Subject: Two-block dry bath for small laboratories

Hello,

We supply teaching and diagnostic laboratories that heat closed sample tubes for enzyme steps, lysis and boiling. Most still use water baths, which need watching and carry dirt from tube to tube. We want a programmable two-block dry bath under our own label, 2,000 a year for at least five years.

It should hold any temperature from just above the room to 100 °C, within 0.5 °C of the setting at 37 °C, and run several steps unattended. In a 25 °C room it should reach 100 °C within 15 minutes and fall from 100 to 40 °C within 25.

At least 40 tubes of 1.5 ml (body 10.8 mm, rim 13 mm, 41.5 mm long over the cap) and 12 of 0.5 ml (7.9, 10 and 31.5 mm) must fit at once. Some users have screw-cap tubes 48 mm tall. Water must not collect under the caps during a long run. The blocks must lift out for washing.

Bench space is short: at most 240 mm wide, 420 mm deep and 180 mm high when shut. The bath stands near a wall, so the open lid may reach no more than 100 mm behind the body. One person carries it, so 7 kg at most with its blocks.

The lid should open with one hand, with no more than 35 N at the front edge, and stay where it is left. People lean on open lids: 50 N pushed backward at that edge must not break anything.

It runs on 230 V, 50 Hz through a standard detachable lead (IEC 60320 C13) and must pass IEC 61010-1 and 61010-2-010. A tube that bursts in the well must not wet anything live.

Our selling price only works if the bath costs us no more than 320 euros, with tooling spread over the five years.

Regards,
Purchasing, laboratory equipment

# The design

**Sixty-two tubes in a narrow body**

I start with the blocks, because they set everything round them. Each is 105 × 68 × 38 mm. The rear one takes 28 large tubes in four rows of seven. The front one takes 20 large and 14 small, and the bore left out in its middle makes room for an M5 lifting thread. That is 48 and 14, against 40 and 12 asked.

The bores are 11.2 and 8.1 mm, so the tubes have 0.2 and 0.1 mm of air on each side, and the floors are coned like the tubes. Depths of 32 and 22 mm bring both kinds of cap to the same height, 9.5 mm above the block. The thinnest outer wall, below the chamfered mouths of the front block, is 1.4 mm thick.

Brass would store more heat and so hold a steadier temperature, but the two bored blocks hold about 416 cm³ of metal, and brass adds 2.4 kg. I expect about 6 kg for the bath in aluminium, so brass breaks the 7 kg limit. The blocks are 6061, milled and anodised.

Set end to end across the body, the blocks need a well 211 mm wide. The collar, lid seal and walls add 104 mm, which makes 315 mm against 240 allowed. So they stand one behind the other. The electronics could go under them, but the 30 mm power supply would lift the bath from 159 to 189 mm, over the limit, and would sit in the hottest place. It goes in front of the well, with the relay and control board.

**Heating up, and getting rid of the heat again**

Both blocks stand loose on an aluminium tray, 120 × 188 mm and 14 mm thick, with 16 fins below. Tray and blocks weigh about 2.2 kg, or 1.98 kJ/K. Going from 25 to 100 °C takes 149 kJ, which is 165 W over 15 minutes before losses. I fit two 150 W cartridge heaters, one under the middle of each block. They need 8.3 minutes without losses, and I expect about 10. A flat heater under the tray would take the face that I need for fins.

Falling from 100 to 40 °C in 25 minutes takes 1,980 × ln(75/15) / 1,500 = 2.1 W/K. Even a generous 1 W/K from still air needs 53 minutes. Peltier modules would cool faster, but they need a low-voltage supply for hundreds of watts where I can use one of 50 W, and the cost aim rules that out. Instead a 60 mm fan draws room air through slots in the floor, along the fins and through a duct, and blows it out at the rear. I estimate 3.4 W/K. That is 16 minutes for the metal alone; with the warm plastic and felt round it I allow 19, still to be tested.

PC-ABS is close to softening at 100 °C, so the housing must not touch the hot metal. A collar of glass-filled PPS lines the well and presses on a soft gasket, 5 mm thick and squeezed to 3.4. Felt 10 mm thick surrounds it, and more felt lies beside and under the fins. The tray stands on four PPS standoffs.

A spill in the well runs into a gutter in the tray, through two 3.5 mm holes between the fins and out through the floor's slots. Curbs under the collar's brim and under the screen's frame keep spills on top from getting inside.

A Pt1000 probe in the tray closes the control loop through a solid state relay. A 120 °C cut-out and a one-shot 150 °C fuse sit in series with the heaters, so they act even if the relay fails closed.

**Dry caps under tubes of different heights**

Vapour condenses on the coolest surface, so the caps must be warmer than the sample. A 40 W heater mat warms a plate that rests on them. The mat sits on an aluminium spreader, and the face that touches the caps is 1.5 mm stainless steel.

A sprung plate alone won't do: the tubes differ by 6.5 mm, and the springs have 3.5 mm of travel. So a knob on the roof moves the whole sprung unit through 13 mm on an M8 thread. That covers tubes from 40 to 54 mm over the cap.

Four springs of 1.08 N/mm are preloaded by 3.5 mm. Fully down on the 1.5 ml tubes they give another 3 mm: 4 × 1.08 × 6.5 = 28 N, or 32 N with the plate's weight.

**A lid that stays put, open or shut**

That 32 N acts 127 mm from the hinge and tries to open the lid with 4.1 N m. The lid's own weight gives about 1.3 N m. Two pairs of magnets, 231 mm from the hinge, pull with 14 to 18 N together and add at least 3.2. A latch would hold harder, but it needs a second movement of the hand.

Two bought torque hinges of 0.9 N m each hold the 1.3 N m at any angle. A gas strut would need room beside the well, where the width is already used. To open the lid, the hand overcomes magnets, weight and friction: 4.2 + 1.3 + 1.8 = 7.3 N m over 261 mm, or 28 N.

The lid stops at 105 degrees, with its weight behind the hinge, and reaches 85 mm behind the body. At 120 degrees it would reach 145. Two shoulders on the lid land on the deck's rear edge, 14 mm from the axis. With 50 N at the lip each takes about (13.2 − 1.8) / 0.014 / 2 = 407 N, so the lid has a grid of ribs that carries this moment forward from the hinge.

**Making 2,000 a year**

Housing, lid, screen frame and hinge cover are moulded in PC-ABS V0, with walls of 2 to 3 mm and draft. Over 10,000 baths a mould pays for curves, bosses and screw seats that a folded case would need as extra pieces. Collar and standoffs are moulded in PPS, skirt and duct in glass-filled PBT.

The chassis is laser-cut and bent from 1.5 mm galvanised steel, which needs no tool of its own. It carries the heavy parts and the mains. The bench bracket is cut and bent in the same way, from 2 mm stainless steel. The tray is sawn from a finned extrusion, which is cheaper than milling 15 channels. Gaskets and felt are die-cut; spindle and lifting rod are turned. Mains inlet with switch and fuse, supply, relay, fan, touch screen, heaters, hinges and magnets are bought.

**Putting it together**

The housing gets its inserts, screen, collar, felt and magnets. The lid is built round the spring unit: spreader, springs, carrier and spindle first, then skirt and shell, then knob, plate and hinge cover. It is set between the housing's towers, and the hinges are pushed into it from inside the towers and screwed from below. The chassis is built and wired separately, brought up from below and held by six screws, of which the front two also hold the bench bracket. The blocks go in last.

**Against the brief**

- Tubes: met, 48 and 14 at once; heights from 40 to 54 mm.
- Size shut: met, 210 × 395 × 159 mm against 240 × 420 × 180, with the mains switch at the rear, the bench bracket in front and from the feet to the raised knob.
- Open lid: met, 85 mm behind the body against 100.
- Mass: met by estimate, about 6 kg against 7; to be weighed.
- Heating and cooling: about 10 and 19 minutes by estimate; to be tested.
- Temperature range, unattended steps and 0.5 °C at 37 °C: to be tested after calibration. The probe sits in the tray, not in a block.
- Dry caps: to be tested.
- Lid force: met by calculation, 28 N at the lip against 35. I still have to test that the bath stays down with its blocks out.
- Lid stays where left: met beyond the first few degrees, 1.8 against 1.3 N m; nearer than that the magnets pull it shut. That is the hinges' nominal torque; their maker must confirm what tolerance and wear leave of it.
- 50 N on the open lid: not met while the bath stands free, nor yet with a warm lid. I estimate 46 MPa at the lid's root against 55 at yield, with the lip giving 15 mm. A bath standing free tips at about 20 N, before the lid is at risk. That could throw hot blocks and tubes over, so a bracket under the front must be screwed to the bench, with two 4 mm screws that go in from above, in front of the body, and aren't in the parts list yet. The buyer has still to say whether laboratories will drill their benches for it. The other 30 N at the lip, 0.35 m up, pull on it with 30 × 0.35 / 0.37 = 28 N. That bends its two arms to about 100 MPa, against 200 at yield, and as the arms pry, it pulls each bench screw with about 110 N. The lid then takes the whole push. PC-ABS loses about a quarter of its yield by 60 °C, which leaves 41 MPa against the 46, so the lid's root needs stronger ribs before I test it warm. The deck's edge, towers and hinge screws must still be worked out for the 407 N at each shoulder.
- Blocks lift out: met, on a rod screwed into them.
- Mains lead: met, C14 inlet.
- Burst tube and IEC 61010: to be tested.
- Cost: not costed; parts, labour and the share of tooling must be priced against the 320 euros before release. The fan, the untooled chassis, the extruded tray and the bought hinges and inlet serve it.

Some limits stay open. The plate is no clamp, so boiling needs locking or screw caps, and I must ask the buyer whether all users have them. With few tubes, users must stand tubes of one height in the corners to keep the plate level. With tubes taller than 42 mm they must also stop the knob soon after the plate touches, because the springs give only 3.5 mm and beyond that the knob lifts the lid; to prevent this, the knob needs a slipping clutch. The magnets' worst case leaves only 0.4 N m before hinge friction helps, so they must be thicker if they measure under 14 N. Bleach attacks the blocks, so the manual must name another disinfectant.

design.py (build123d, millimetres) builds the pieces and their assembly, and ends with product, the parts list, where each made piece names the folder of its shop programs. Its other words: bodies: what moves as one, the first standing still; joins: how the copies of a body hold; joints: a tree, each at 0 in the pose drawn; after: joints that move first; holds_by: the pair that keeps a setting, or hand, or load; stops: copies that meet at the end of a range; couples: gears, screws, belts and cables; followers: pushed along until they touch; springs: their two ends; order: each copy with the way it comes from, and how far; show: about six seconds of the product at work; comes_out: pulls right out; beside: lies by the product; tube: a soft hose that may be pinched shut; pushed: stays until it is moved on; yearly: how many are made in a year; spec: the ratings, loads, sizes and flows of such a product; harnesses: wires and cables with their ends, holds and runs, cut to length. Part 1 of 3:

FILE: design.py
"""Two-block programmable dry bath with a heated lid."""
from functools import cache
from math import cos, radians, sin, tan

from build123d import *


# Housing
WIDTH, LENGTH, FRONT_R, REAR_R = 210, 380, 30, 12
WALL, DRAFT, RIB_DRAFT, EDGE_R, INNER_R = 3, 1, 0.5, 2, 1.5
RIM_Z, DECK_Z, TOWER_Z = 6, 92, 111.5
NOSE = (-195, 67.5), (-127, 93.5), (-78, 105.5)  # side view: y, z
VALLEY_Y, VALLEY_R, TOWER_Y, TOWER_X, TOWER_R = -60, 10, 162.5, 53, 6
SILL_Y, SILL_H = 169, 4.8
CURB = 1.6, 3  # width and height; under the collar's brim and the fascia, it keeps spills from the mains parts below
PAN_W, PAN_DEPTH = 76, 2.5  # behind the sill the deck is sunk round the cable's hole, and drains over the rear edge
PORT_W, PORT_Z = 166, 76  # opening for the rear panel
PILLAR_X, PILLAR_YS, PILLAR_H = 90, (-150, 0, 155), 60

# Fascia and screen
SKIN = 2.5
CROWN = (-180, 80.5), (-135, 102.5), (-95, 117)  # side view of the raised panel
CROWN_X, CROWN_R, FASCIA_EDGE = 82, 14, 2
SCREEN_TILT = 24
SCREEN = Plane((0, -134.6, 95.9)).rotated((SCREEN_TILT, 0, 0))  # the glass
WINDOW, GLASS, MODULE = (96, 54), (105.5, 67, 5), (120, 74, 1.6)
SCREEN_PITCH, FASCIA_PITCH, RECESS, FOAM_GAP = (113, 66), (140, 56), 13, 2
SCREEN_PLUG, SOCKET_H = (-40, 0), 6
RECESS_SIZE, RECESS_Y, RECESS_HOLE = (152, 74), -132, (110, 50)  # in the housing, behind the screen

# Well, collar and blocks
WELL_Y, COLLAR, COLLAR_Z, MOUTH, LEDGE_Z = 52, (156, 192), 98.5, (126, 158), 92
COLLAR_PITCH, SEAT, SEAT_Z = (100, 175), (146, 183), 87
BLOCK, BLOCK_PLAY = (105, 68, 38), 1
WELL = BLOCK[0] + BLOCK_PLAY, 2 * BLOCK[1] + BLOCK_PLAY
COLUMN, REAR_ROW, FRONT_ROW = 14.5, 16, 13.5
BORE_15, BORE_05, TAPER, LEAD_IN = (11.2, 3), (8.1, 2.5), 9.5, 0.5  # holes for 1.5 and 0.5 ml tubes: diameter, tip radius
DEPTH_15, DEPTH_05 = 32, 22  # the shortest tube stands over the collar, and the front caps level with the rear ones, so that the plate bears on each
PROBE_D, PROBE_DEPTH, LIFTER_DEPTH = 5, 25, 11
TUBE_15, TUBE_05 = (10.8, 2.9, 13, 40), (7.9, 2.4, 10, 30)  # body, tip radius, rim, length
CAP_H = 1.5

# Heated tray
TRAY_Z, TRAY_W, TRAY_T, TRAY_YS = 53.5, 120, 14, (-49, 139)
FINS, FIN_PITCH, FIN_H, FIN_ROOT, FIN_TIP = 16, 6.2, 24, 1.8, 1.2
HEATER_D, HEATER_L, HEATER_YS = 10, 100, (WELL_Y - BLOCK[1] / 2, WELL_Y + BLOCK[1] / 2)
SENSOR_D, SENSOR_L, SENSOR_Y, LEAD_BUSH_H = 4, 30, HEATER_YS[1] - 14, 4
HEATER_DEPTH, SENSOR_DEPTH = HEATER_L + 0.5, SENSOR_L + 0.5
KEEPERS = [(1, y + 8.3) for y in HEATER_YS] + [(-1, SENSOR_Y - 6)]  # side and y of the screws that keep heaters and sensor in
CUTOUT_XS, CUTOUT_Y, CUTOUT_PITCH, CUTOUT_TABS = (-24, 14), -39, 24, 12
TRAY_EARTH = 40, -41
STANDOFFS, STANDOFF_HOLE = [(x, y) for x in (-54, 54) for y in (-42, 133)], 3.9
GASKET_T, GASKET_GAP, LAGGING_T = 5, 3.4, 10
GUTTER, DRAIN_D = (WELL[0], 4, 1.5), 3.5  # a spill in the well runs off between the fins and out through the floor's slots
GUTTER_Y = WELL_Y - (WELL[1] + 1 - GUTTER[1]) / 2
DRAINS = [(s * FIN_PITCH, GUTTER_Y) for s in (-1, 1)]

# Chassis and what stands on it
SHEET, FLOOR_Z, CHASSIS_X, CHASSIS_FRONT, FLANGE_H, FLANGE_YS = 1.5, 10, 101, -186, 12, (-150, 168)
PANEL_Y, PANEL_X, PANEL_Z = 185, 87, 78
FLOOR_TOP = FLOOR_Z + SHEET
SUPPLY_AT, SUPPLY, SUPPLY_PITCH = (42, -127), (99, 82, 30), (74, 62)
RELAY_AT, RELAY_PITCH = (-52, -78), 47.6
BOARD_AT, BOARD, BOARD_PITCH, BOARD_Z = (-44, -141), (80, 64, 1.6), (72, 56), FLOOR_Z + 8
FAN_AT, FAN, FAN_T, FAN_PITCH, FAN_BORE = (12, 45), 60, 25, 50, 57
DUCT_WALL, DUCT_YS, DUCT_SCREW_X = 1.6, (TRAY_YS[1] + 0.5, PANEL_Y - SHEET - FAN_T - 0.5), 34
INLET_AT, INLET_CUT = (64, 46), (27.5, 47.5)  # IEC 60320 C14 with fuse and switch
CANOPY_XS, CANOPY_L = (46, 84), 40  # a tab of the rear panel, bent over the inlet and its terminals
PANEL_VENT, PANEL_VENT_AT = (24, 4), (-55, 58)
VENT, VENT_Y, VENT_PITCH, BOARD_VENT_Y, GRILLE_PITCH = (38, 4), -28, 10, -162, 6
FEET = [(x, y) for x in (-88, 88) for y in (-132, 172)]
# Bench bracket: screwed to the bench, it keeps the bath from tipping when someone leans on the open lid
BRACKET, BRACKET_YS, BRACKET_KNEE, BENCH_HOLE_Y = (14, 2, FLOOR_Z - 0.3), (-53, 6), -24, -46  # arms: width, thickness, height; y from the front chassis screws
EARTH_STUDS = (86, 128), (12, -64)
FLOOR_TIES = (80, 95), (80, 45), (80, -22), (-80, 120), (-80, 35), (-80, -30)
DECK_TIES = (-27, 160), (-85, 115), (-85, -40)

# Lid, drawn shut
HINGE_Y, HINGE_Z, LID_ANGLE, LID_STOP = 179, 102, 67, 105
LID_X, LID_REAR, LID_RIM_Z, SHOULDER_Z, ROOF_X = 104.5, 160, 93, 112, 83
LIP_Y, CORNER_Y, LIP_SWEEP = -94, -80, 10  # in its middle the lip sweeps back and up, so that fingers get under it
ROOF = (-100, 119.5, 10), (-50, 127.5, 6), (10, 131, 6), (85, 131.5, 6), (165, 130, 6)  # y, z of the edge, rise of the middle
SCALLOP = (-13, LID_RIM_Z), (-26, 104), (-44, 109)
LID_RIB_YS, RIB, SPINE_X, TIE_RIB_Y = (-11, 49, 148), 1.6, 64, 143
KNUCKLE_X, KNUCKLE_R, KNUCKLE_WALL, INNER_CHEEK_X, COVER_T, COVER_SCREW = 52.5, 9, 4, 43, 2, (43, 168)
STOP_ANGLE, STOP_RADII, STOP_W, STOP_Z = 55, (12, 17), 12.5, 118.5  # shoulders on the hood: their faces point at the hinge's axis
CABLE_X, CABLE_W = -27, 12
SKIRT, SKIRT_R, SKIRT_RIM, RIM_STEP, POCKET, POCKET_Z = (182, 216), 10, 8, (1.2, 1.4), (118.5, 171), 108
SKIRT_RELIEF = 0.7  # the rim rises toward the hinge, so that its front lands on the deck
PLATE, PLATE_Z, PLATE_LIP = (116, 168, 1.5), 111, 8  # drawn fully raised
PLATE_HOLE, SINK_D = 4.5, 6.72  # ISO 10642 M3: the head lies flush, clear of the caps, and laps the hole by 0.5 at least
SPREADER, CARRIER, POST_PITCH, POST_H, SKIRT_PITCH = (110, 158, 1.5), (117.4, 140, 2), (94, 116), 12, (94, 64)
SPREADER_Z = PLATE_Z + PLATE[2]
MAT_Z, CARRIER_TOP = SPREADER_Z + SPREADER[2], SPREADER_Z + POST_H
CARRIER_Z, SKIRT_TOP = CARRIER_TOP - CARRIER[2], CARRIER_TOP + 0.5 + SKIN
PLATE_TRAVEL = CARRIER_Z - PLATE_Z - PLATE_LIP  # until the lips meet the carrier
SPRING_D, SPRING_WIRE, SPRING_L, SPRING_FREE = 7, 0.6, CARRIER_Z - MAT_Z, 12
MAT, MAT_PATCH, LID_TIE_Y, TIE_PITCH = (76, 140, 1.5), (14, 30, 6), 126, 6

# Height setting. A knob on the roof screws the carrier down until the sprung plate bears on the caps with about 25 N:
# it takes tubes from 40 to 54 long over the cap
SPINDLE_M, SPINDLE_PITCH, SPINDLE_CHAMFER, SETTING, NUT_L, PAD_Z = 8, 1.25, 0.8, 13, 10, 138
FLANGE, JOURNAL, CLIP_GROOVE, RELIEF, SOCKET = (14, 2), (6, 4.2), (5, 0.8), (6.2, 2), (4, 3.5)  # of the spindle: diameter and length
LID_KNOB, LID_KNOB_DEPTH = (40, 8), 6
NUT_Z, KNOB_Z = CARRIER_TOP + FLANGE[1], PAD_Z + SETTING
SPINDLE_L, CLIP_Z = KNOB_Z + LID_KNOB_DEPTH - CARRIER_TOP, -CARRIER[2] - 0.2 - CLIP_GROOVE[1]  # from the carrier's top

# Catch. Two pairs of magnets, on edge and opposed, pull with 9 N each through rim and deck, and keep the lid shut against the plate
MAGNET = 60, 3, 10
MAGNETS = [(x, WELL_Y - SKIRT[1] / 2 + 3.5) for x in (-45, 45)]

# A torque hinge lies in each tower and plugs its wall; together they give 1.8 N m, against 1.3 of the lid's weight
BARREL_D, BARREL_L, BARREL_PLAY, SHAFT_D, SHAFT_AF, SHAFT_L = 10, 24, 0.1, 6, 8, 12
SHAFT_SEAT = SHAFT_AF - 0.02  # a push fit, so that the lid has no backlash
WING, WING_REACH, WING_HOLES = (20, 12.4, 2.5), 9.5, (9, 19)
WING_Z, SADDLES = HINGE_Z - BARREL_D / 2, ((4.5, 4), (WING_HOLES[1], 2))  # ribs that bear on the barrel: place and thickness
HINGE_SCREWS = [(s * (TOWER_X + x), HINGE_Y - WING_REACH) for s in (-1, 1) for x in WING_HOLES]

# Heights on bought parts
WASHER_T, LOCK_T, NUT_H, LUG_T = 0.8, 0.9, 3.2, 0.8
FOOT_SEAT, CUTOUT_FOOT, RELAY_FOOT, MOUNT_H, KNOB_H = 2.8, 0.7, 3, 3.5, 14
CLINCH_HOLE = 4.2  # for self-clinching M3 nuts and standoffs

UP, DOWN, FLIP = (Align.CENTER, Align.CENTER, Align.MIN), (Align.CENTER, Align.CENTER, Align.MAX), Rot(180, 0, 0)


def grid(pitch, at=(0, 0)):
    return [(at[0] + i * pitch[0] / 2, at[1] + j * pitch[1] / 2) for i in (-1, 1) for j in (-1, 1)]


def grown(size, by):
    return size[0] + 2 * by, size[1] + 2 * by


def slab(size, radius, y, z0, z1, draft, x=0):
    """A rounded box that has its size at z0 and narrows toward z1."""
    with BuildPart() as box:
        with BuildSketch(Plane((x, y, z0), (1, 0, 0), (0, 0, z1 - z0))):
            RectangleRounded(*size, radius) if radius else Rectangle(*size)
        extrude(amount=abs(z1 - z0), taper=draft)
    return box.part


def boss(d, height):
    """A post that hangs from above: its free end is at z = 0."""
    return Solid.make_cone(d / 2, d / 2 + height * tan(radians(DRAFT)), height)


def pilot(d, depth):
    """A cored hole with its mouth at z = 0."""
    return Solid.make_cone(d / 2, d / 2 - depth * tan(radians(RIB_DRAFT)), depth)


def hexagon(flats, z0, z1):
    with BuildPart() as prism:
        with BuildSketch(Plane.XY.offset(z0)):
            RegularPolygon(flats / 2, 6, major_radius=False)
        extrude(amount=z1 - z0)
    return prism.part


def outline(half, front, rear, front_r, rear_r):
    with BuildSketch() as plan:
        with Locations((0, (front + rear) / 2)):
            Rectangle(2 * half, rear - front)
        corners = plan.vertices().group_by(Axis.Y)
        fillet(corners[0], front_r)
        fillet(plan.vertices().group_by(Axis.Y)[-1], rear_r)
    return plan.sketch


def arc_z(points, y):
    arc = Edge.make_three_point_arc(*points)
    return arc.arc_center.Y + (arc.radius ** 2 - (y - arc.arc_center.X) ** 2) ** 0.5


def under_arc(points, drop=0):
    """All that lies below a side-view arc."""
    arc = Edge.make_three_point_arc(*points)
    return Solid.make_cylinder(arc.radius - drop, 2 * WIDTH, Plane((-WIDTH, arc.arc_center.X, arc.arc_center.Y), (0, 0, -1), (1, 0, 0)))


def upstand(height, t):
    """Section of a flange bent up at a radius of one thickness; the bend starts at the origin, on the underside."""
    with BuildSketch() as section:
        with Locations((0, 2 * t)):
            Circle(2 * t)
            Circle(t, mode=Mode.SUBTRACT)
        Rectangle(2 * t, 2 * t, align=Align.MIN, mode=Mode.INTERSECT)
        with Locations((t, 2 * t)):
            Rectangle(t, height - 2 * t, align=Align.MIN)
    return section.sketch


PILLARS = [(x, y) for x in (-PILLAR_X, PILLAR_X) for y in PILLAR_YS]
PILLAR_Z = FLOOR_TOP + PILLAR_H


# ---------------------------------------------------------------- body

def screen_recess(inset=0):
    return slab(grown(RECESS_SIZE, inset), 5 + inset, RECESS_Y, DECK_Z / 2, TOWER_Z, -DRAFT).split(SCREEN.offset(-RECESS - inset))


@cache
def housing_form(inset=0):
    """The housing as a solid, its faces moved in by inset."""
    with BuildPart() as form:
        with BuildSketch(Plane.XY.offset(RIM_Z)):
            add(outline(WIDTH / 2 - inset, inset - LENGTH / 2, LENGTH / 2 - inset, FRONT_R - inset, REAR_R - inset))
        extrude(amount=TOWER_Z, taper=DRAFT)
        with BuildSketch(Plane.YZ) as side:
            with BuildLine():
                ThreePointArc(*NOSE)
                Polyline(NOSE[2], (VALLEY_Y, DECK_Z), (TOWER_Y, DECK_Z), (TOWER_Y + 1, TOWER_Z), (LENGTH, TOWER_Z), (LENGTH, -20), (NOSE[0][0], -20), NOSE[0])
            make_face()
            fillet(side.vertices().sort_by_distance((VALLEY_Y, DECK_Z))[0], VALLEY_R)
            fillet(side.vertices().sort_by_distance((TOWER_Y, TOWER_Z))[0], TOWER_R)
            if inset:
                offset(amount=-inset)
        extrude(amount=WIDTH, both=True, mode=Mode.INTERSECT)
        add(slab((2 * (TOWER_X + inset), 80), 0, HINGE_Y, DECK_Z - inset, TOWER_Z + 5, -DRAFT), mode=Mode.SUBTRACT)  # between the towers
        flanks = [f for f in form.faces() if 0 < f.normal_at().Z < 0.1 and f.center().Y > NOSE[1][0] and f.bounding_box().min.Z < DECK_Z / 2]
        rim = [e for f in flanks for e in f.edges() if e.bounding_box().min.Z > DECK_Z - WALL - 1 and e.center().Y > NOSE[2][0]]
        fillet(rim, INNER_R if inset else EDGE_R)
        add(slab(grown((PAN_W, 40), inset), 2 + inset, SILL_Y + 22, DECK_Z - PAN_DEPTH - inset, DECK_Z + 1, -DRAFT), mode=Mode.SUBTRACT)
        add(slab(grown(SEAT, inset), 4 + inset, WELL_Y, SEAT_Z - inset, DECK_Z + 1, -DRAFT), mode=Mode.SUBTRACT)  # for the collar
        add(screen_recess(inset), mode=Mode.SUBTRACT)
    return form.part


def rear_port():
    return slab((PORT_W, 20), 0, LENGTH / 2, RIM_Z - 1, PORT_Z, DRAFT)


def barrel_seats():
    """A cradle in each tower's inner wall, open upward, and an arch behind it, open downward: together they close round the barrel."""
    between = slab((2 * (TOWER_X + WALL + 0.2), 40), 0, HINGE_Y, WING_Z - 0.5, TOWER_Z + 5, -3)
    seats = []
    for turn, depth, mode in ((180, 12, Mode.INTERSECT), (0, 2, Mode.SUBTRACT)):
        with BuildPart() as seat:
            with BuildSketch(Plane.YZ), Locations((HINGE_Y, HINGE_Z)):
                Circle((BARREL_D + BARREL_PLAY) / 2)
                Trapezoid(BARREL_D + BARREL_PLAY + 2 * depth * tan(radians(DRAFT)), depth, 90 - DRAFT, rotation=turn, align=(Align.CENTER, Align.MAX))
            extrude(amount=TOWER_X + BARREL_L, both=True)
            add(between, mode=mode)
        seats.append(seat.part)
    return seats


def make_housing():
    with BuildPart() as inside:
        for x, y in PILLARS:
            add(slab((10, 1.5), 0, y, PILLAR_Z + 2, DECK_Z, -RIB_DRAFT, x * (PILLAR_X + 8) / PILLAR_X))
            with Locations((x, y, PILLAR_Z)):
                add(boss(9.5, 25))
                add(pilot(5, 25), mode=Mode.SUBTRACT)  # for a heat-set insert
        for x, y in HINGE_SCREWS:
            add(slab((6, 5), 0, y - 3, WING_Z + WING[2], TOWER_Z, -RIB_DRAFT, x))
            with Locations((x, y, WING_Z + WING[2])):
                add(boss(8, 12))
        for side in (-1, 1):
            for x, t in SADDLES:
                add(slab((t, BARREL_D + 2 * WALL), 0, HINGE_Y, HINGE_Z - 1, TOWER_Z, -RIB_DRAFT, side * (TOWER_X + x)))
        for x, y in MAGNETS:
            add(slab(grown(MAGNET, RIB + 0.2), 1, y, DECK_Z - 3 * WALL, DECK_Z, -RIB_DRAFT, x))
            add(slab(grown(MAGNET, 0.2), 0, y, DECK_Z - 3 * WALL, DECK_Z - WALL, RIB_DRAFT, x), mode=Mode.SUBTRACT)
        add(housing_form(WALL / 2), mode=Mode.INTERSECT)
    with BuildPart() as curb:  # leads what passes the fascia's joint round the screen's recess
        add(slab(grown(RECESS_SIZE, WALL), 5 + WALL, RECESS_Y, NOSE[0][1], TOWER_Z, RIB_DRAFT))
        add(under_arc(NOSE, -CURB[1]), mode=Mode.INTERSECT)
        add(under_arc(NOSE, 1), mode=Mode.SUBTRACT)
    cable_hole, cable_y = (CABLE_W, 11), HINGE_Y + 0.5
    with BuildPart() as housing:
        add(housing_form())
        add(curb.part)
        add(screen_recess(), mode=Mode.SUBTRACT)
        add(slab(grown(cable_hole, CURB[0]), 3 + CURB[0], cable_y, DECK_Z, DECK_Z - WALL, -RIB_DRAFT, CABLE_X))
        add(slab((2 * TOWER_X + 2, WALL), 0, SILL_Y, DECK_Z - 1, DECK_Z + SILL_H, 3))  # keeps spills from the cable's hole
        add(slab(grown(SEAT, CURB[0]), 4 + CURB[0], WELL_Y, DECK_Z - 1, DECK_Z + CURB[1], RIB_DRAFT))
        add(slab(SEAT, 4, WELL_Y, SEAT_Z, COLLAR_Z, -DRAFT), mode=Mode.SUBTRACT)
        add(housing_form(WALL), mode=Mode.SUBTRACT)
        add(inside.part)
        add([rear_port(), *barrel_seats()], mode=Mode.SUBTRACT)
        with Locations(*[(*p, WING_Z + WING[2]) for p in HINGE_SCREWS]):
            add(pilot(4, 7), mode=Mode.SUBTRACT)  # for heat-set inserts
        with BuildSketch(Plane.XY.offset(DECK_Z / 2)):
            with Locations((0, WELL_Y)):
                RectangleRounded(*grown(MOUTH, SKIN + 0.5), 4)
            with Locations(*grid(COLLAR_PITCH, (0, WELL_Y))):
                Circle(1.7)
            with Locations((CABLE_X, cable_y)):
                RectangleRounded(*cable_hole, 3)
            with Locations((0, RECESS_Y + 2)):
                RectangleRounded(*RECESS_HOLE, 5)
            with Locations(*[tuple(SCREEN.from_local_coords((x, y, -RECESS - WALL / 2)))[:2] for x, y in grid(FASCIA_PITCH)]):
                SlotOverall(5, 3.2, rotation=90)
        extrude(amount=DECK_Z, mode=Mode.SUBTRACT)
    return housing.part


def draped(plan, arc, rise):
    """A plan outline laid on a side-view arc."""
    edges = plan.wire().order_edges()
    return Wire([Edge.make_spline([Vector(p.X, p.Y, arc_z(arc, p.Y) + rise) for p in e.positions([k / 8 for k in range(9)])]) for e in edges])


@cache
def fascia_form(inset=0):
    """The fascia as a solid that runs on below the nose: a rim, a bevel all round and the crowned panel."""
    lean = (arc_z(NOSE, SCREEN.origin.Y) - RIM_Z) * tan(radians(DRAFT))
    base, foot = (outline(WIDTH / 2 - lean - 0.3 - inset, lean - LENGTH / 2 + inset, NOSE[2][0] + back - inset, FRONT_R - lean - inset, 4 - inset) for back in (28, -1.5))
    top = outline(CROWN_X - 1 - inset / 3, CROWN[0][0] + 0.5 + inset / 3, CROWN[2][0] - 1 - inset / 3, CROWN_R, 4)
    rim, crest = draped(foot, NOSE, FASCIA_EDGE - inset * 0.6), draped(top, CROWN, 0.6 - inset)
    flat = [Wire([Edge.make_spline([Vector(p.X, p.Y, z) for p in e.positions([k / 8 for k in range(9)])]) for e in plan.wire().order_edges()]) for plan, z in ((base, 50), (top, 130))]
    with BuildPart() as form:
        add(Solid.make_loft([flat[0], rim, crest, flat[1]], ruled=True))
        add(under_arc(CROWN, inset), mode=Mode.INTERSECT)
    return form.part


def make_fascia():
    with BuildPart() as inside:
        with Locations(SCREEN.location):
            with Locations(*[(x, y, -RECESS) for x, y in grid(FASCIA_PITCH)]):
                add(boss(6, 22))
                add(pilot(2.4, 22), mode=Mode.SUBTRACT)
            with Locations(*[(x, y, -GLASS[2]) for x, y in grid(SCREEN_PITCH)]):
                add(boss(5.5, 12))
            add(slab(grown(WINDOW, 4), 0, 0, FOAM_GAP, 8, -30))
        add(under_arc(CROWN, SKIN / 2), mode=Mode.INTERSECT)
    with BuildPart() as fascia:
        add(fascia_form())
        add(fascia_form(SKIN), mode=Mode.SUBTRACT)
        add(under_arc(NOSE), mode=Mode.SUBTRACT)
        add(inside.part)
        with Locations(SCREEN.location):
            add(slab(WINDOW, 0, 0, FOAM_GAP + 0.8, 10, -50), mode=Mode.SUBTRACT)
            Box(*WINDOW, 10, mode=Mode.SUBTRACT)
            with Locations(*[(x, y, -GLASS[2]) for x, y in grid(SCREEN_PITCH)]):
                add(pilot(2.4, 7.2), mode=Mode.SUBTRACT)
    return fascia.part


def collar_well(inset=0):
    """The stepped room inside the collar, widened by inset."""
    with BuildPart() as room:
        add(slab(grown(WELL, inset), 2 + inset, 0, TRAY_Z + GASKET_GAP, COLLAR_Z, -RIB_DRAFT))
        add(slab(grown(MOUTH, inset), 2 + inset, 0, LEDGE_Z - inset, COLLAR_Z, -DRAFT))
    return room.part


def make_collar():
    with BuildPart() as collar:
        add(slab(COLLAR, 5, 0, DECK_Z, COLLAR_Z, 2))
        fillet(collar.edges().group_by(Axis.Z)[-1], 1.5)
        add(slab(grown(COLLAR, -2), 3, 0, DECK_Z, COLLAR_Z - SKIN, 2), mode=Mode.SUBTRACT)
        add(collar_well(SKIN))
        with Locations(*[(x, y, SEAT_Z) for x, y in grid(COLLAR_PITCH)]):
            add(boss(6, 10))
            add(pilot(2.5, 8.5), mode=Mode.SUBTRACT)
        add(collar_well(), mode=Mode.SUBTRACT)
        chamfer([e for e in collar.edges().filter_by_position(Axis.Z, LEDGE_Z, LEDGE_Z) if abs(e.center().X) < WELL[0] / 2 + 1 and abs(e.center().Y) < WELL[1] / 2 + 1], 0.8)
    return collar.part


# Die-cut frames: opening, web, thickness
SCREEN_PAD, WELL_PAD, LAGGING_PAD = (grown(WINDOW, 0.5), 3.5, 3), (grown(WELL, 0.5), 6, GASKET_T), (grown(WELL, SKIN + 0.3), LAGGING_T, LAGGING_T)
PAD_R = 1.5, 3
# Plain pads that keep the fins' heat from the floor and the electrics: length, width, thickness
FIN_PAD, FLOOR_PAD = (160, TRAY_Z - TRAY_T - FLOOR_TOP, LAGGING_T), (144, 94, 3)


def frame_pad(inner, web, t):
    with BuildPart() as pad:
        with BuildSketch():
            RectangleRounded(*grown(inner, web), PAD_R[1])
            RectangleRounded(*inner, PAD_R[0], mode=Mode.SUBTRACT)
        extrude(amount=t)
    return pad.part


def make_screen_gasket():
    return frame_pad(*SCREEN_PAD)


def make_well_gasket():  # sponge, squeezed by a third
    return frame_pad(*WELL_PAD)


def make_lagging():
    return frame_pad(*LAGGING_PAD)


def plain_pad(length, width, t):
    with BuildPart() as pad:
        with BuildSketch():
            RectangleRounded(length, width, PAD_R[1])
        extrude(amount=t)
    return pad.part


def make_fin_lagging():
    return plain_pad(*FIN_PAD)


def make_floor_lagging():
    return plain_pad(*FLOOR_PAD)


SUPPLY_PLACE = Pos(*SUPPLY_AT, FLOOR_TOP) * Rot(0, 0, 90)
SUPPLY_SCREWS, RELAY_SCREWS = grid(SUPPLY_PITCH[::-1], SUPPLY_AT), [(RELAY_AT[0] + s * RELAY_PITCH / 2, RELAY_AT[1]) for s in (-1, 1)]
DUCT_SCREWS = [(FAN_AT[0] + s * DUCT_SCREW_X, DUCT_YS[1] + 2.2) for s in (-1, 1)]


def floor_plan():
    """The flat floor of the chassis, up to where its three bends begin."""
    x, y = CHASSIS_X - 2 * SHEET, PANEL_Y - 2 * SHEET
    with BuildSketch() as plan:
        add(outline(x, CHASSIS_FRONT, y, FRONT_R - 5, 8))
        with Locations(*PILLARS):
            Circle(2.25, mode=Mode.SUBTRACT)
        with Locations(*STANDOFFS):
            Circle(STANDOFF_HOLE / 2, mode=Mode.SUBTRACT)
        with Locations(*SUPPLY_SCREWS, *DUCT_SCREWS):
            Circle(1.75, mode=Mode.SUBTRACT)
        with Locations(*grid(BOARD_PITCH, BOARD_AT)):
            Circle(CLINCH_HOLE / 2, mode=Mode.SUBTRACT)
        with Locations(*EARTH_STUDS):
            Circle(2, mode=Mode.SUBTRACT)
        with Locations(*RELAY_SCREWS, *FEET):
            Circle(2.7, mode=Mode.SUBTRACT)
        with Locations((0, VENT_Y)), GridLocations(2 * FIN_PITCH, 0, FINS // 2, 1):  # air comes in at the front of the fins
            SlotOverall(*VENT, rotation=90, mode=Mode.SUBTRACT)
        with Locations((BOARD_AT[0], BOARD_VENT_Y)), GridLocations(VENT_PITCH, 0, 6, 1):  # and under the board, where the buzzer is heard
            SlotOverall(*VENT, rotation=90, mode=Mode.SUBTRACT)
    return plan.sketch


def panel_openings():
    """Cut-outs of the rear panel, in x and z."""
    with BuildSketch() as openings:
        with Locations(INLET_AT):
            RectangleRounded(*INLET_CUT, 1)
        with Locations(*grid((FAN_PITCH, FAN_PITCH), FAN_AT)):
            Circle(2.6)
        with Locations(PANEL_VENT_AT), GridLocations(VENT_PITCH, 0, 5, 1):  # warm air leaves here, as room air comes in under the board
            SlotOverall(*PANEL_VENT, rotation=90)
        for x in range(-4 * GRILLE_PITCH, 5 * GRILLE_PITCH, GRILLE_PITCH):
            with Locations((FAN_AT[0] + x, FAN_AT[1])):
                SlotOverall(round(2 * ((FAN / 2 - 2) ** 2 - x ** 2) ** 0.5), VENT[1], rotation=90)
    return openings.sketch


def make_chassis():
    with BuildPart() as chassis:
        with BuildSketch():
            add(floor_plan())
        extrude(amount=SHEET)
        with BuildSketch(Plane.XZ.offset(-FLANGE_YS[1])):
            with Locations((CHASSIS_X - 2 * SHEET, 0)):
                add(upstand(FLANGE_H, SHEET))
            mirror(about=Plane.YZ)
        extrude(amount=FLANGE_YS[1] - FLANGE_YS[0])
        with BuildSketch(Plane.YZ):
            with Locations((PANEL_Y - 2 * SHEET, 0)):
                add(upstand(PANEL_Z - FLOOR_Z, SHEET))
        extrude(amount=PANEL_X, both=True)
        with BuildSketch(Plane.YZ.offset(CANOPY_XS[0])):
            with Locations(Location((PANEL_Y, PANEL_Z - FLOOR_Z), 90)):
                add(upstand(CANOPY_L, SHEET))
        extrude(amount=CANOPY_XS[1] - CANOPY_XS[0])
        with BuildSketch(Plane.XZ.offset(-PANEL_Y)):
            with Locations((0, -FLOOR_Z)):
                add(panel_openings())
        extrude(amount=SHEET, mode=Mode.SUBTRACT)
    return chassis.part


def make_bench_bracket():
    """Two arms that step down from the chassis screws, at y = 0, to the bench; a bar under the body joins them."""
    w, t, height = BRACKET
    front, rear = BRACKET_YS
    top_y = BRACKET_KNEE + 3 * t
    with BuildPart() as bracket:
        with BuildSketch(Plane.YZ):
            with Locations((BRACKET_KNEE, -height)):
                add(upstand(height / 2, t))
                Rectangle(BRACKET_KNEE - front, t, align=(Align.MAX, Align.MIN))
            with Locations(Location((top_y, 0), 180)):
                add(upstand(height / 2, t))
                Rectangle(rear - top_y, t, align=(Align.MAX, Align.MIN))
        extrude(amount=PILLAR_X + w / 2, both=True)
        with BuildSketch(Plane.XY.offset(-height)):
            with Locations((0, BRACKET_KNEE - 8)):
                Rectangle(2 * PILLAR_X, 12)
            with Locations(*[(x, (front + rear) / 2) for x in (-PILLAR_X, PILLAR_X)]):
                RectangleRounded(w, rear - front, 4)
            with Locations(*grid((2 * PILLAR_X, BENCH_HOLE_Y), (0, BENCH_HOLE_Y / 2))):
                Circle(2.25, mode=Mode.SUBTRACT)
        extrude(amount=height, mode=Mode.INTERSECT)
    return bracket.part


FINS_W = (FINS - 1) * FIN_PITCH + FIN_ROOT


def duct_form(inset=0):
    """The duct as a solid, its faces moved in by inset: as wide as the fins below, as wide as the fan above."""
    y, depth, rim = sum(DUCT_YS) / 2, DUCT_YS[1] - DUCT_YS[0] - 2 * inset, DUCT_WALL + 0.5 - inset
    with BuildPart() as form:
        add(slab((FINS_W + 2 * rim, depth), 0, y, FLOOR_TOP, TRAY_Z - TRAY_T + rim, RIB_DRAFT))
        add(slab((FAN + 2 * rim, depth), 0, y, FLOOR_TOP, FAN_AT[1] + FAN / 2 + rim, RIB_DRAFT, FAN_AT[0]))
    return form.part


def duct_ports():
    """The duct's mouths, to the fins and to the fan, and its two screw holes; all run out downward."""
    with BuildPart() as ports:
        with Locations(*[(*p, FLOOR_TOP) for p in DUCT_SCREWS]):
            add(pilot(2.4, 9))
        add(slab((FINS_W, 8), 0, DUCT_YS[0], FLOOR_TOP - 1, TRAY_Z - TRAY_T, RIB_DRAFT))
        with BuildSketch(Plane.XZ.offset(-DUCT_YS[1])):
            with Locations(FAN_AT):
                Circle(FAN_BORE / 2)
                Trapezoid(FAN_BORE + 0.8, FAN_AT[1], 90 - RIB_DRAFT, align=(Align.CENTER, Align.MAX))
        extrude(amount=4)
    return ports.part


def make_duct():  # makes the fan draw its air through the fins
    with BuildPart() as duct:
        add(duct_form())
        with Locations(*[(*p, FLOOR_TOP) for p in DUCT_SCREWS]):
            Cone(3.2, 3, 11, align=UP)
        add(duct_form(DUCT_WALL), mode=Mode.SUBTRACT)
        with Locations((FAN_AT[0], DUCT_YS[1] + 0.5, FLOOR_TOP)):  # closes the gap under the fan
            Box(2 * DUCT_SCREW_X, 3, 3, align=UP)
        add(duct_ports(), mode=Mode.SUBTRACT)
    return duct.part


# ---------------------------------------------------------------- heating stack

def tray_section():
    """Corners of the extrusion in x and z, with the top face at z = 0."""
    points = [(TRAY_W / 2, -TRAY_T), (TRAY_W / 2, 0), (-TRAY_W / 2, 0), (-TRAY_W / 2, -TRAY_T)]
    for k in range(FINS):
        x = (k - (FINS - 1) / 2) * FIN_PITCH
        points += [(x - FIN_ROOT / 2, -TRAY_T), (x - FIN_TIP / 2, -TRAY_T - FIN_H), (x + FIN_TIP / 2, -TRAY_T - FIN_H), (x + FIN_ROOT / 2, -TRAY_T)]
    return points


CUTOUT_SCREWS = [(x + s * CUTOUT_PITCH / 2, CUTOUT_Y) for x in CUTOUT_XS for s in (-1, 1)]
TAP_DEPTH, TAP_RUNOUT = 7, 2.5


def drilled(d, depth):
    """A hole that ends in the drill's point, down from z = 0."""
    point = d / 2 / tan(radians(59))
    return Solid.revolve(Face(Wire.make_polygon([(0, 0, 0), (d / 2, 0, 0), (d / 2, 0, -depth), (0, 0, -depth - point)])), 360, Axis.Z)


def tapped(d, core, depth):
    return drilled(core, depth + TAP_RUNOUT).fuse(Solid.make_cylinder(d / 2, depth, Plane((0, 0, -depth))))


def side_face(side, y):
    """On a side of the tray, with z pointing out."""
    return Location((side * TRAY_W / 2, y, -TRAY_T / 2), (0, side * 90, 0))


def make_tray():
    with BuildPart() as tray:
        with BuildSketch(Plane.XZ.offset(-TRAY_YS[1])):
            Polygon(*tray_section(), align=None)
        extrude(amount=TRAY_YS[1] - TRAY_YS[0])
        with Locations(*STANDOFFS):
            Hole(STANDOFF_HOLE / 2)
        with BuildSketch():
            with Locations((0, GUTTER_Y)):
                SlotOverall(*GUTTER[:2])
        extrude(amount=-GUTTER[2], mode=Mode.SUBTRACT)
        with Locations(*DRAINS):
            Hole(DRAIN_D / 2)
        with Locations(*CUTOUT_SCREWS):
            add(tapped(3, 2.5, TAP_DEPTH), mode=Mode.SUBTRACT)
        with Locations(TRAY_EARTH):
            add(tapped(4, 3.3, TAP_DEPTH + 1), mode=Mode.SUBTRACT)
        with Locations(*[side_face(1, y) for y in HEATER_YS]):
            Cylinder(HEATER_D / 2, HEATER_DEPTH, align=DOWN, mode=Mode.SUBTRACT)  # reamed H7
            Cylinder(HEATER_D / 2 - 0.1, TRAY_W, align=DOWN, mode=Mode.SUBTRACT)  # open, to push a spent heater out
        with Locations(side_face(-1, SENSOR_Y)):
            add(drilled(SENSOR_D + 0.1, SENSOR_DEPTH), mode=Mode.SUBTRACT)
        with Locations(*[side_face(*k) for k in KEEPERS]):
            add(tapped(3, 2.5, TAP_DEPTH), mode=Mode.SUBTRACT)
    return tray.part


STANDOFF_H = TRAY_Z - TRAY_T - FLOOR_TOP


def make_standoff():
    with BuildPart() as standoff:
        with BuildSketch(Plane.XZ):
            Polygon((1.55, 0), (4, 0), (4.25, STANDOFF_H / 2), (4, STANDOFF_H), (1.55, STANDOFF_H), (1.42, STANDOFF_H / 2), align=None)
        revolve(axis=Axis.Z)
    return standoff.part


def cone_top(d, tip):
    """Height above the tip at which a tube's cone reaches its full diameter."""
    return tip * (1 - sin(radians(TAPER))) + (d / 2 - tip * cos(radians(TAPER))) / tan(radians(TAPER))


def tube_shape(d, tip, height):
    """Round tip, cone and barrel, standing on z = 0."""
    touch = tip * cos(radians(TAPER)), tip * (1 - sin(radians(TAPER)))
    with BuildPart() as shape:
        with BuildSketch(Plane.XZ):
            with BuildLine():
                RadiusArc((0, 0), touch, -tip)
                Polyline(touch, (d / 2, cone_top(d, tip)), (d / 2, height), (0, height), (0, 0))
            make_face()
        revolve(axis=Axis.Z)
    return shape.part


def wells(columns, rows, pitch):
    """Places of the bores; the block's middle is kept for the lifter."""
    return [(c * COLUMN, (r - (rows - 1) / 2) * pitch) for r in range(rows) for c in columns if c or 2 * r != rows - 1]


# Each block: its sets of bores (size, depth, places), its thermometer holes and the M5 thread for the lifter
REAR_BLOCK = [(BORE_15, DEPTH_15, wells(range(-3, 4), 4, REAR_ROW))], [(s * 2.5 * COLUMN, 0) for s in (-1, 1)], (COLUMN / 2, 0)
FRONT_BLOCK = ([(BORE_15, DEPTH_15, wells((-3, -1, 1, 3), 5, FRONT_ROW)), (BORE_05, DEPTH_05, wells((-2, 0, 2), 5, FRONT_ROW))],
               [(s * 2.5 * COLUMN, -s * FRONT_ROW / 2) for s in (-1, 1)], (0, 0))
BLOCK_R, BLOCK_CHAMFER, LIFTER_M, LIFTER_CORE = 2.5, 0.4, 5, 4.2


def make_block(bores, probes, lifter):
    with BuildPart() as block:
        with BuildSketch():
            RectangleRounded(*BLOCK[:2], BLOCK_R)
        extrude(amount=-BLOCK[2])
        chamfer(block.edges().filter_by(Plane.XY), BLOCK_CHAMFER)
        for (d, tip), depth, places in bores:
            bore = tube_shape(d, tip, depth).moved(Pos(0, 0, -depth))
            with Locations(*places):
                add(bore, mode=Mode.SUBTRACT)
                Cone(d / 2, d / 2 + LEAD_IN, LEAD_IN, align=DOWN, mode=Mode.SUBTRACT)
        with Locations(*probes):
            add(drilled(PROBE_D, PROBE_DEPTH), mode=Mode.SUBTRACT)
        with Locations(lifter):
            add(tapped(LIFTER_M, LIFTER_CORE, LIFTER_DEPTH), mode=Mode.SUBTRACT)
    return block.part


def make_rear_block():
    return make_block(*REAR_BLOCK)


def make_front_block():
    return make_block(*FRONT_BLOCK)


LIFTER_D, LIFTER_L, LIFTER_THREAD, LIFTER_NECK = 6, 58, 9, (3.8, 2)


def make_lifter():  # M5 at both ends
    with BuildPart() as rod:
        Cylinder(LIFTER_D / 2, LIFTER_L - 2 * LIFTER_THREAD)
        Cylinder(LIFTER_NECK[0] / 2, LIFTER_L)
        with Locations(*[(0, 0, s * (LIFTER_L - LIFTER_THREAD + LIFTER_NECK[1]) / 2) for s in (-1, 1)]):
            Cylinder(LIFTER_M / 2, LIFTER_THREAD - LIFTER_NECK[1])
        ends = rod.edges().group_by(Axis.Z)
        chamfer(ends[0] + ends[-1], 0.5)
    return rod.part


# ---------------------------------------------------------------- lid

@cache
def lid_form(inset=0):
    """The lid as a solid; moved in by inset, it runs out at the front."""
    with BuildPart() as form:
        for y, z, rise in ROOF:
            with BuildSketch(Plane.XZ.offset(-y)):
                x, drop = ROOF_X - 0.35 * inset, z - SHOULDER_Z
                half = [(x, z - inset), (x + 31.5, z - inset - 1.5 * drop), (x + 31.5, 70)]
                with BuildLine():
                    Polyline(*half, *[(-u, v) for u, v in half[::-1]])
                    ThreePointArc((-x, z - inset), (0, z + rise - inset), half[0])
                make_face()
        loft()
        with BuildSketch(Plane.XY.offset(DECK_Z)) as plan:
            half = [(LID_X - inset, LIP_Y - 20), (LID_X - inset, LID_REAR - inset)] if inset else [(ROOF_X + 1, LIP_Y), (LID_X, CORNER_Y), (LID_X, LID_REAR)]
            x, y = half[0]
            with BuildLine():
                Polyline(*half, *[(-u, v) for u, v in half[::-1]])
                ThreePointArc((-x, y), (0, y + LIP_SWEEP), (x, y))
            make_face()
            fillet(plan.vertices().group_by(Axis.Y)[-1], 4 - inset)
        extrude(amount=50, dir=(0, 0, 1), taper=DRAFT, mode=Mode.INTERSECT)
    return form.part


def below_lid():
    """All that lies under the lid's edge, with a scallop for the fingers and a seat for the skirt."""
    with BuildPart() as room:
        with BuildSketch(Plane.YZ):
            with BuildLine():
                ThreePointArc(*SCALLOP)
                Polyline(SCALLOP[2], (-LENGTH, SCALLOP[2][1]), (-LENGTH, 0), (LENGTH, 0), (LENGTH, LID_RIM_Z), SCALLOP[0])
            make_face()
        extrude(amount=WIDTH, both=True)
        add(slab(grown(SKIRT, 0.5), 0, WELL_Y, DECK_Z, DECK_Z + SKIN, DRAFT))
    return room.part


def tongue_form(inset=0):
    """The hood between the towers."""
    back = HINGE_Y + KNUCKLE_R
    with BuildPart() as hood:
        with BuildSketch(Plane.YZ) as side:
            Polygon((back + 1.4, HINGE_Z - 10), (back - 1.7, HINGE_Z + 12), (LID_REAR - 10, PAD_Z), (LID_REAR - 10, HINGE_Z - 10), align=None)
            fillet(side.vertices().sort_by_distance((back, HINGE_Z + 12))[0], 4)
            if inset:
                offset(amount=-inset)
        extrude(amount=KNUCKLE_X, both=True)
        front, half = (LID_REAR, KNUCKLE_X - KNUCKLE_WALL * inset / SKIN) if inset else (LID_REAR - 2, KNUCKLE_X)
        add(slab((2 * half, 60), 0, front + 30, HINGE_Z, PAD_Z, RIB_DRAFT), mode=Mode.INTERSECT)
    return hood.part


STOP_FACE = [(HINGE_Y + r * cos(radians(STOP_ANGLE)), HINGE_Z + r * sin(radians(STOP_ANGLE))) for r in STOP_RADII]


def stop_shoulders():
    """Behind the hood's cheeks; they land square on the deck's rounded rear edge and stop the open lid."""
    with BuildPart() as shoulders:
        with BuildSketch(Plane.YZ.offset(KNUCKLE_X - STOP_W)) as side:
            Polygon(*STOP_FACE, (STOP_FACE[1][0] - 0.2, STOP_Z), (HINGE_Y - 1, STOP_Z), align=None)
            fillet(side.vertices().group_by(Axis.Y)[-1].sort_by(Axis.X)[-1], INNER_R)
        extrude(amount=STOP_W, taper=RIB_DRAFT)
        add(slab((STOP_W, 60), 0, HINGE_Y, HINGE_Z, PAD_Z, RIB_DRAFT, KNUCKLE_X - STOP_W / 2), mode=Mode.INTERSECT)
        mirror(about=Plane.YZ)
    return shoulders.part


def nut_seat():
    """In the roof's boss: the bore for the spindle's heat-set nut, and the hole above it."""
    return Pos(0, WELL_Y, NUT_Z) * (pilot(SPINDLE_M + 1, NUT_L) + Solid.make_cylinder(SPINDLE_M / 2 + 0.2, PAD_Z - NUT_Z))


def make_lid():
    frame_z, frame_x, frame_y, rib_z = DECK_Z + SKIN, SKIRT[0] / 2 - RIB / 2, WELL_Y - SKIRT[1] / 2, POCKET_Z + SKIN + 0.5
    cheeks = INNER_CHEEK_X, KNUCKLE_X - KNUCKLE_WALL / 2
    outer, inner = (slab(grown((SKIRT[0], LENGTH), -t), SKIRT_R - t, frame_y + LENGTH / 2, frame_z, PAD_Z, draft) for t, draft in ((0, -RIB_DRAFT), (RIB, RIB_DRAFT)))
    with BuildPart() as ribs:
        add(slab((RIB, frame_y + WALL - LIP_Y), 0, (frame_y + WALL + LIP_Y) / 2, frame_z, PAD_Z, -RIB_DRAFT, frame_x - 2.5))
        with BuildSketch(Plane.YZ):  # gussets run from the frame's corners up to the lip
            Polygon((frame_y + WALL, frame_z), (frame_y - 45, frame_z + 30.5), (frame_y - 45, frame_z - 1), (frame_y + WALL, frame_z - 1), align=None)
        extrude(amount=WIDTH, mode=Mode.SUBTRACT)
        add(outer - inner)  # the frame on which the skirt's rim lies
        for y in LID_RIB_YS:
            add(slab((LID_X - frame_x, RIB), 0, y, frame_z, PAD_Z, -RIB_DRAFT, (LID_X + frame_x) / 2))
        # Behind the skirt, the hood's cheeks run on into a grid of ribs that carries the hinge's moment along the lid
        add(slab((RIB, LID_REAR - frame_y - RIB), 0, (LID_REAR + frame_y) / 2, rib_z, PAD_Z, -RIB_DRAFT, SPINE_X))
        add(slab((frame_x - INNER_CHEEK_X + 2, RIB), 0, TIE_RIB_Y, rib_z, PAD_Z, -RIB_DRAFT, (frame_x + INNER_CHEEK_X - 2) / 2))
        for x in cheeks:
            add(slab((RIB + 0.4, LID_REAR - TIE_RIB_Y), 0, (LID_REAR + TIE_RIB_Y) / 2, rib_z, PAD_Z, -RIB_DRAFT, x))
        mirror(about=Plane.YZ)
        add(slab((2 * SPINE_X, RIB), 0, WELL_Y, SKIRT_TOP + 0.3, PAD_Z, -RIB_DRAFT))
        with Locations(*[(x, y, SKIRT_TOP) for x, y in grid(SKIRT_PITCH, (0, WELL_Y))]):
            add(boss(6, 15))
        add(lid_form(SKIN / 2), mode=Mode.INTERSECT)
    with BuildPart() as hood_ribs:
        with Locations((*COVER_SCREW, HINGE_Z)):
            add(boss(6, 30))
        add(slab((KNUCKLE_WALL - 0.5, 40), 0, HINGE_Y, HINGE_Z, PAD_Z, -RIB_DRAFT, INNER_CHEEK_X))
        mirror(about=Plane.YZ)
        add(tongue_form(SKIN / 2), mode=Mode.INTERSECT)
    with BuildPart() as lid:
        add(lid_form())
        add(tongue_form())
        add(stop_shoulders())
        add(lid_form(SKIN), mode=Mode.SUBTRACT)
        add(tongue_form(SKIN), mode=Mode.SUBTRACT)
        add(below_lid(), mode=Mode.SUBTRACT)
        add(ribs.part)
        add(hood_ribs.part)
        for s in (-1, 1):  # each hinge's shaft lies in two cheeks
            for x, r, t in zip(cheeks, (KNUCKLE_R - COVER_T, KNUCKLE_R), (KNUCKLE_WALL - 0.5, KNUCKLE_WALL)):
                with Locations(Location((s * x, HINGE_Y, HINGE_Z), (0, 90, 0))):
                    Cylinder(r - 0.2, t)
                    add(hexagon(SHAFT_SEAT, -t, t), mode=Mode.SUBTRACT)
        with Locations((0, WELL_Y, NUT_Z)):
            Cylinder(SPINDLE_M, PAD_Z - NUT_Z, align=UP)
        add(nut_seat(), mode=Mode.SUBTRACT)
        with Locations(*[(x, y, SKIRT_TOP) for x, y in grid(SKIRT_PITCH, (0, WELL_Y))]):
            add(pilot(2.4, 6.1), mode=Mode.SUBTRACT)
        with Locations(*[(s * COVER_SCREW[0], COVER_SCREW[1], HINGE_Z) for s in (-1, 1)]):
            add(pilot(2.4, 14), mode=Mode.SUBTRACT)
        add(lid_notches(), mode=Mode.SUBTRACT)
    return lid.part


def lid_notches():
    """The cable's way through the rear wall and out of the hood."""
    with BuildPart() as notches:
        add(slab((CABLE_W, 6), 0, LID_REAR - 1, DECK_Z, SKIRT_TOP, DRAFT, CABLE_X))
        add(slab((CABLE_W + 6, 8), 0, HINGE_Y + KNUCKLE_R - 2, DECK_Z, HINGE_Z + 10.5, DRAFT, CABLE_X))
    return notches.part


def cover_section(inset=0):
    """Half barrel and flat of the hinge cover, about the hinge's axis."""
    with BuildSketch() as section:
        Circle(KNUCKLE_R - inset)
        Rectangle(30, 30, align=(Align.CENTER, Align.MAX), mode=Mode.INTERSECT)
        if not inset:
            Rectangle(HINGE_Y - LID_REAR - 0.5, COVER_T, align=Align.MAX)
    return section.sketch


COVER_X = KNUCKLE_X - KNUCKLE_WALL - 0.3


def make_hinge_cover():
    screws = [(s * COVER_SCREW[0], COVER_SCREW[1] - HINGE_Y) for s in (-1, 1)]
    with BuildPart() as room:
        with BuildSketch(Plane.YZ):
            add(cover_section(COVER_T))
        extrude(amount=COVER_X, both=True)
    with BuildPart() as cover:
        with BuildSketch(Plane.YZ):
            add(cover_section())
        extrude(amount=COVER_X, both=True)
        add(room.part, mode=Mode.SUBTRACT)
        add(slab((2 * COVER_X, 60), 0, 0, 0, -KNUCKLE_R - 1, DRAFT), mode=Mode.INTERSECT)
        add(slab((CABLE_W, 16), 0, 8.5, -KNUCKLE_R - 1, 1, DRAFT, CABLE_X), mode=Mode.SUBTRACT)
        with Locations(*screws):
            Hole(1.6)
            with Locations(Location((0, 0, -COVER_T), (180, 0, 0))):
                add(boss(6, KNUCKLE_R), mode=Mode.SUBTRACT)  # pockets for the heads
    return cover.part


def skirt_room(inset=0):
    """The room over the collar, and above it the pocket in which carrier and plate slide."""
    rooms = slab(grown(SKIRT, inset - SKIRT_RIM), 4 + inset, 0, DECK_Z, POCKET_Z + inset, 2), slab(grown(POCKET, inset), 2 + inset, 0, POCKET_Z, SKIRT_TOP - SKIN + inset, DRAFT)
    wide, pocket = (room.fillet(r + inset, room.edges().group_by(Axis.Z)[-1]) for room, r in zip(rooms, (1.5, 0.5)))
    return wide + pocket


def make_skirt():
    with BuildPart() as skirt:
        add(slab(SKIRT, SKIRT_R, 0, DECK_Z, DECK_Z + SKIN, DRAFT))
        fillet(skirt.edges().group_by(Axis.Z)[0], 1)
        add(skirt_room(SKIN))
        add(skirt_room(), mode=Mode.SUBTRACT)
        add(slab(grown(SKIRT, RIM_STEP[0] - SKIRT_RIM), 4 + RIM_STEP[0], 0, DECK_Z, DECK_Z + RIM_STEP[1], 2), mode=Mode.SUBTRACT)
        with BuildSketch(Plane.YZ):
            with Locations((SKIRT[1] / 2 + 1, DECK_Z)):
                Polygon((SKIRT_RIM - SKIRT[1], 0), (0, 0), (0, SKIRT_RELIEF), align=None)
        extrude(amount=SKIRT[0], both=True, mode=Mode.SUBTRACT)
        with BuildSketch(Plane.XY.offset(SKIRT_TOP)):
            Circle(SPINDLE_M + 0.3)  # centres on the lid's boss
            with Locations(*grid(POST_PITCH)):
                Circle(5.5)
            with Locations(*grid(SKIRT_PITCH)):
                Circle(1.6)
            with Locations((CABLE_X, LID_TIE_Y - WELL_Y - 24)):
                RectangleRounded(CABLE_W, 36, 3)
            with Locations(*[(CABLE_X + s * TIE_PITCH / 2, LID_TIE_Y - WELL_Y) for s in (-1, 1)]):  # for a cable tie
                Rectangle(2, 4)
        extrude(amount=-SKIN, mode=Mode.SUBTRACT)
    return skirt.part


def make_pressure_plate():
    w, l, t = PLATE
    with BuildPart() as plate:
        Box(w - 4 * t, l, t, align=UP)
        with BuildSketch(Plane.XZ):  # the lips embrace the spreader, so that the plate can't turn on its screw
            with Locations((w / 2 - 2 * t, 0)):
                add(upstand(PLATE_LIP, t))
            mirror(about=Plane.YZ)
        extrude(amount=l / 2, both=True)
        with Locations(FLIP):
            CounterSinkHole(PLATE_HOLE / 2, SINK_D / 2, counter_sink_angle=90)
    return plate.part


def spreader_plan():
    with BuildSketch() as plan:
        RectangleRounded(*SPREADER[:2], 3)
        with Locations((0, 0), *grid(POST_PITCH)):
            Circle(CLINCH_HOLE / 2, mode=Mode.SUBTRACT)
        with Locations(*grid(SKIRT_PITCH)):  # the skirt's screws are reached through these
            Circle(4, mode=Mode.SUBTRACT)
    return plan.sketch

def make_spreader():
    with BuildPart() as spreader:
        with BuildSketch():
            add(spreader_plan())
        extrude(amount=SPREADER[2])
    return spreader.part


def carrier_plan():
    with BuildSketch() as plan:
        RectangleRounded(*CARRIER[:2], 3)
        Circle(JOURNAL[0] / 2 + 0.15, mode=Mode.SUBTRACT)
        with Locations(*grid(POST_PITCH)):
            Circle(CLINCH_HOLE / 2 + 0.25, mode=Mode.SUBTRACT)
        with Locations(*grid(SKIRT_PITCH)):
            Circle(4, mode=Mode.SUBTRACT)
        with Locations((CABLE_X, 30)):  # for the mat's patch and leads
            RectangleRounded(MAT_PATCH[0] + 4, 66, 3, mode=Mode.SUBTRACT)
    return plan.sketch


def make_carrier():
    with BuildPart() as carrier:
        with BuildSketch():
            add(carrier_plan())
        extrude(amount=CARRIER[2])
    return carrier.part


def make_spindle():
    """Its flange pushes the carrier down and a clip lifts it; a key in its tip draws it into the lid's nut."""
    steps = [(JOURNAL[0], CLIP_Z), (CLIP_GROOVE[0], CLIP_Z + CLIP_GROOVE[1]), (JOURNAL[0], 0), FLANGE, (RELIEF[0], FLANGE[1] + RELIEF[1]), (SPINDLE_M, SPINDLE_L)]
    starts = [-JOURNAL[1], *[z for _, z in steps]]
    with BuildPart() as spindle:
        with BuildSketch(Plane.XZ):
            Polygon((0, starts[0]), *[(d / 2, z) for (d, top), start in zip(steps, starts) for z in (start, top)], (0, SPINDLE_L), align=None)
        revolve(axis=Axis.Z)
        chamfer(spindle.edges().group_by(Axis.Z)[-1], SPINDLE_CHAMFER)
        with Locations((0, 0, SPINDLE_L)):
            add(hexagon(SOCKET[0], -SOCKET[1], 0), mode=Mode.SUBTRACT)
            add(drilled(SOCKET[0], SOCKET[1] + 0.5), mode=Mode.SUBTRACT)
    return spindle.part


def ring(bore, d, t):
    with BuildPart() as part:
        Cylinder(d / 2, t, align=UP)
        Hole(bore / 2)
    return part.part


def make_spring():
    return ring(SPRING_D - 2 * SPRING_WIRE, SPRING_D, SPRING_L)


def make_control_board():
    with BuildPart() as board:
        Box(*BOARD, align=UP)
        with Locations(*grid(BOARD_PITCH)):
            Hole(1.6)
    return board.part


# ---------------------------------------------------------------- bought parts

def screw(d, length, head, k):
    """Pan head with a cross recess."""
    with BuildPart() as part:
        Cylinder(head / 2, k, align=UP)
        fillet(part.edges().group_by(Axis.Z)[-1], 0.5 * k)
        Cylinder(d / 2, length, align=DOWN)
        with BuildSketch(Plane.XY.offset(k)):
            Rectangle(d, d / 4)
            Rectangle(d / 4, d)
        extrude(amount=-0.6 * k, mode=Mode.SUBTRACT)
    return part.part


def countersunk_screw(d, length, head, key):
    with BuildPart() as part:
        Cone(d / 2, head / 2, (head - d) / 2, align=DOWN)
        Cylinder(d / 2, length, align=DOWN)
        add(hexagon(key, -0.4 * d, 0), mode=Mode.SUBTRACT)
    return part.part


def nut(d, flats, height):
    with BuildPart() as part:
        add(hexagon(flats, 0, height))
        Hole(d / 2)
    return part.part


def clinch_nut(d, shank, body, height):
    with BuildPart() as part:
        Cylinder(body / 2, height, align=UP)
        Cylinder(shank / 2, 0.9, align=DOWN)
        Hole(d / 2)
    return part.part


def heat_set(d, length):
    with BuildPart() as insert:
        Cylinder(d / 2 + 0.5, length, align=DOWN)
        Hole(d / 2)
    return insert.part


def make_clip():
    with BuildPart() as clip:
        Cylinder(5.5, 0.7, align=UP)
        Hole(CLIP_GROOVE[0] / 2)
        Box(4.1, 6, 2, align=(Align.CENTER, Align.MIN, Align.CENTER), mode=Mode.SUBTRACT)
    return clip.part


def make_magnet():
    with BuildPart() as magnet:
        Box(*MAGNET, align=UP)
    return magnet.part
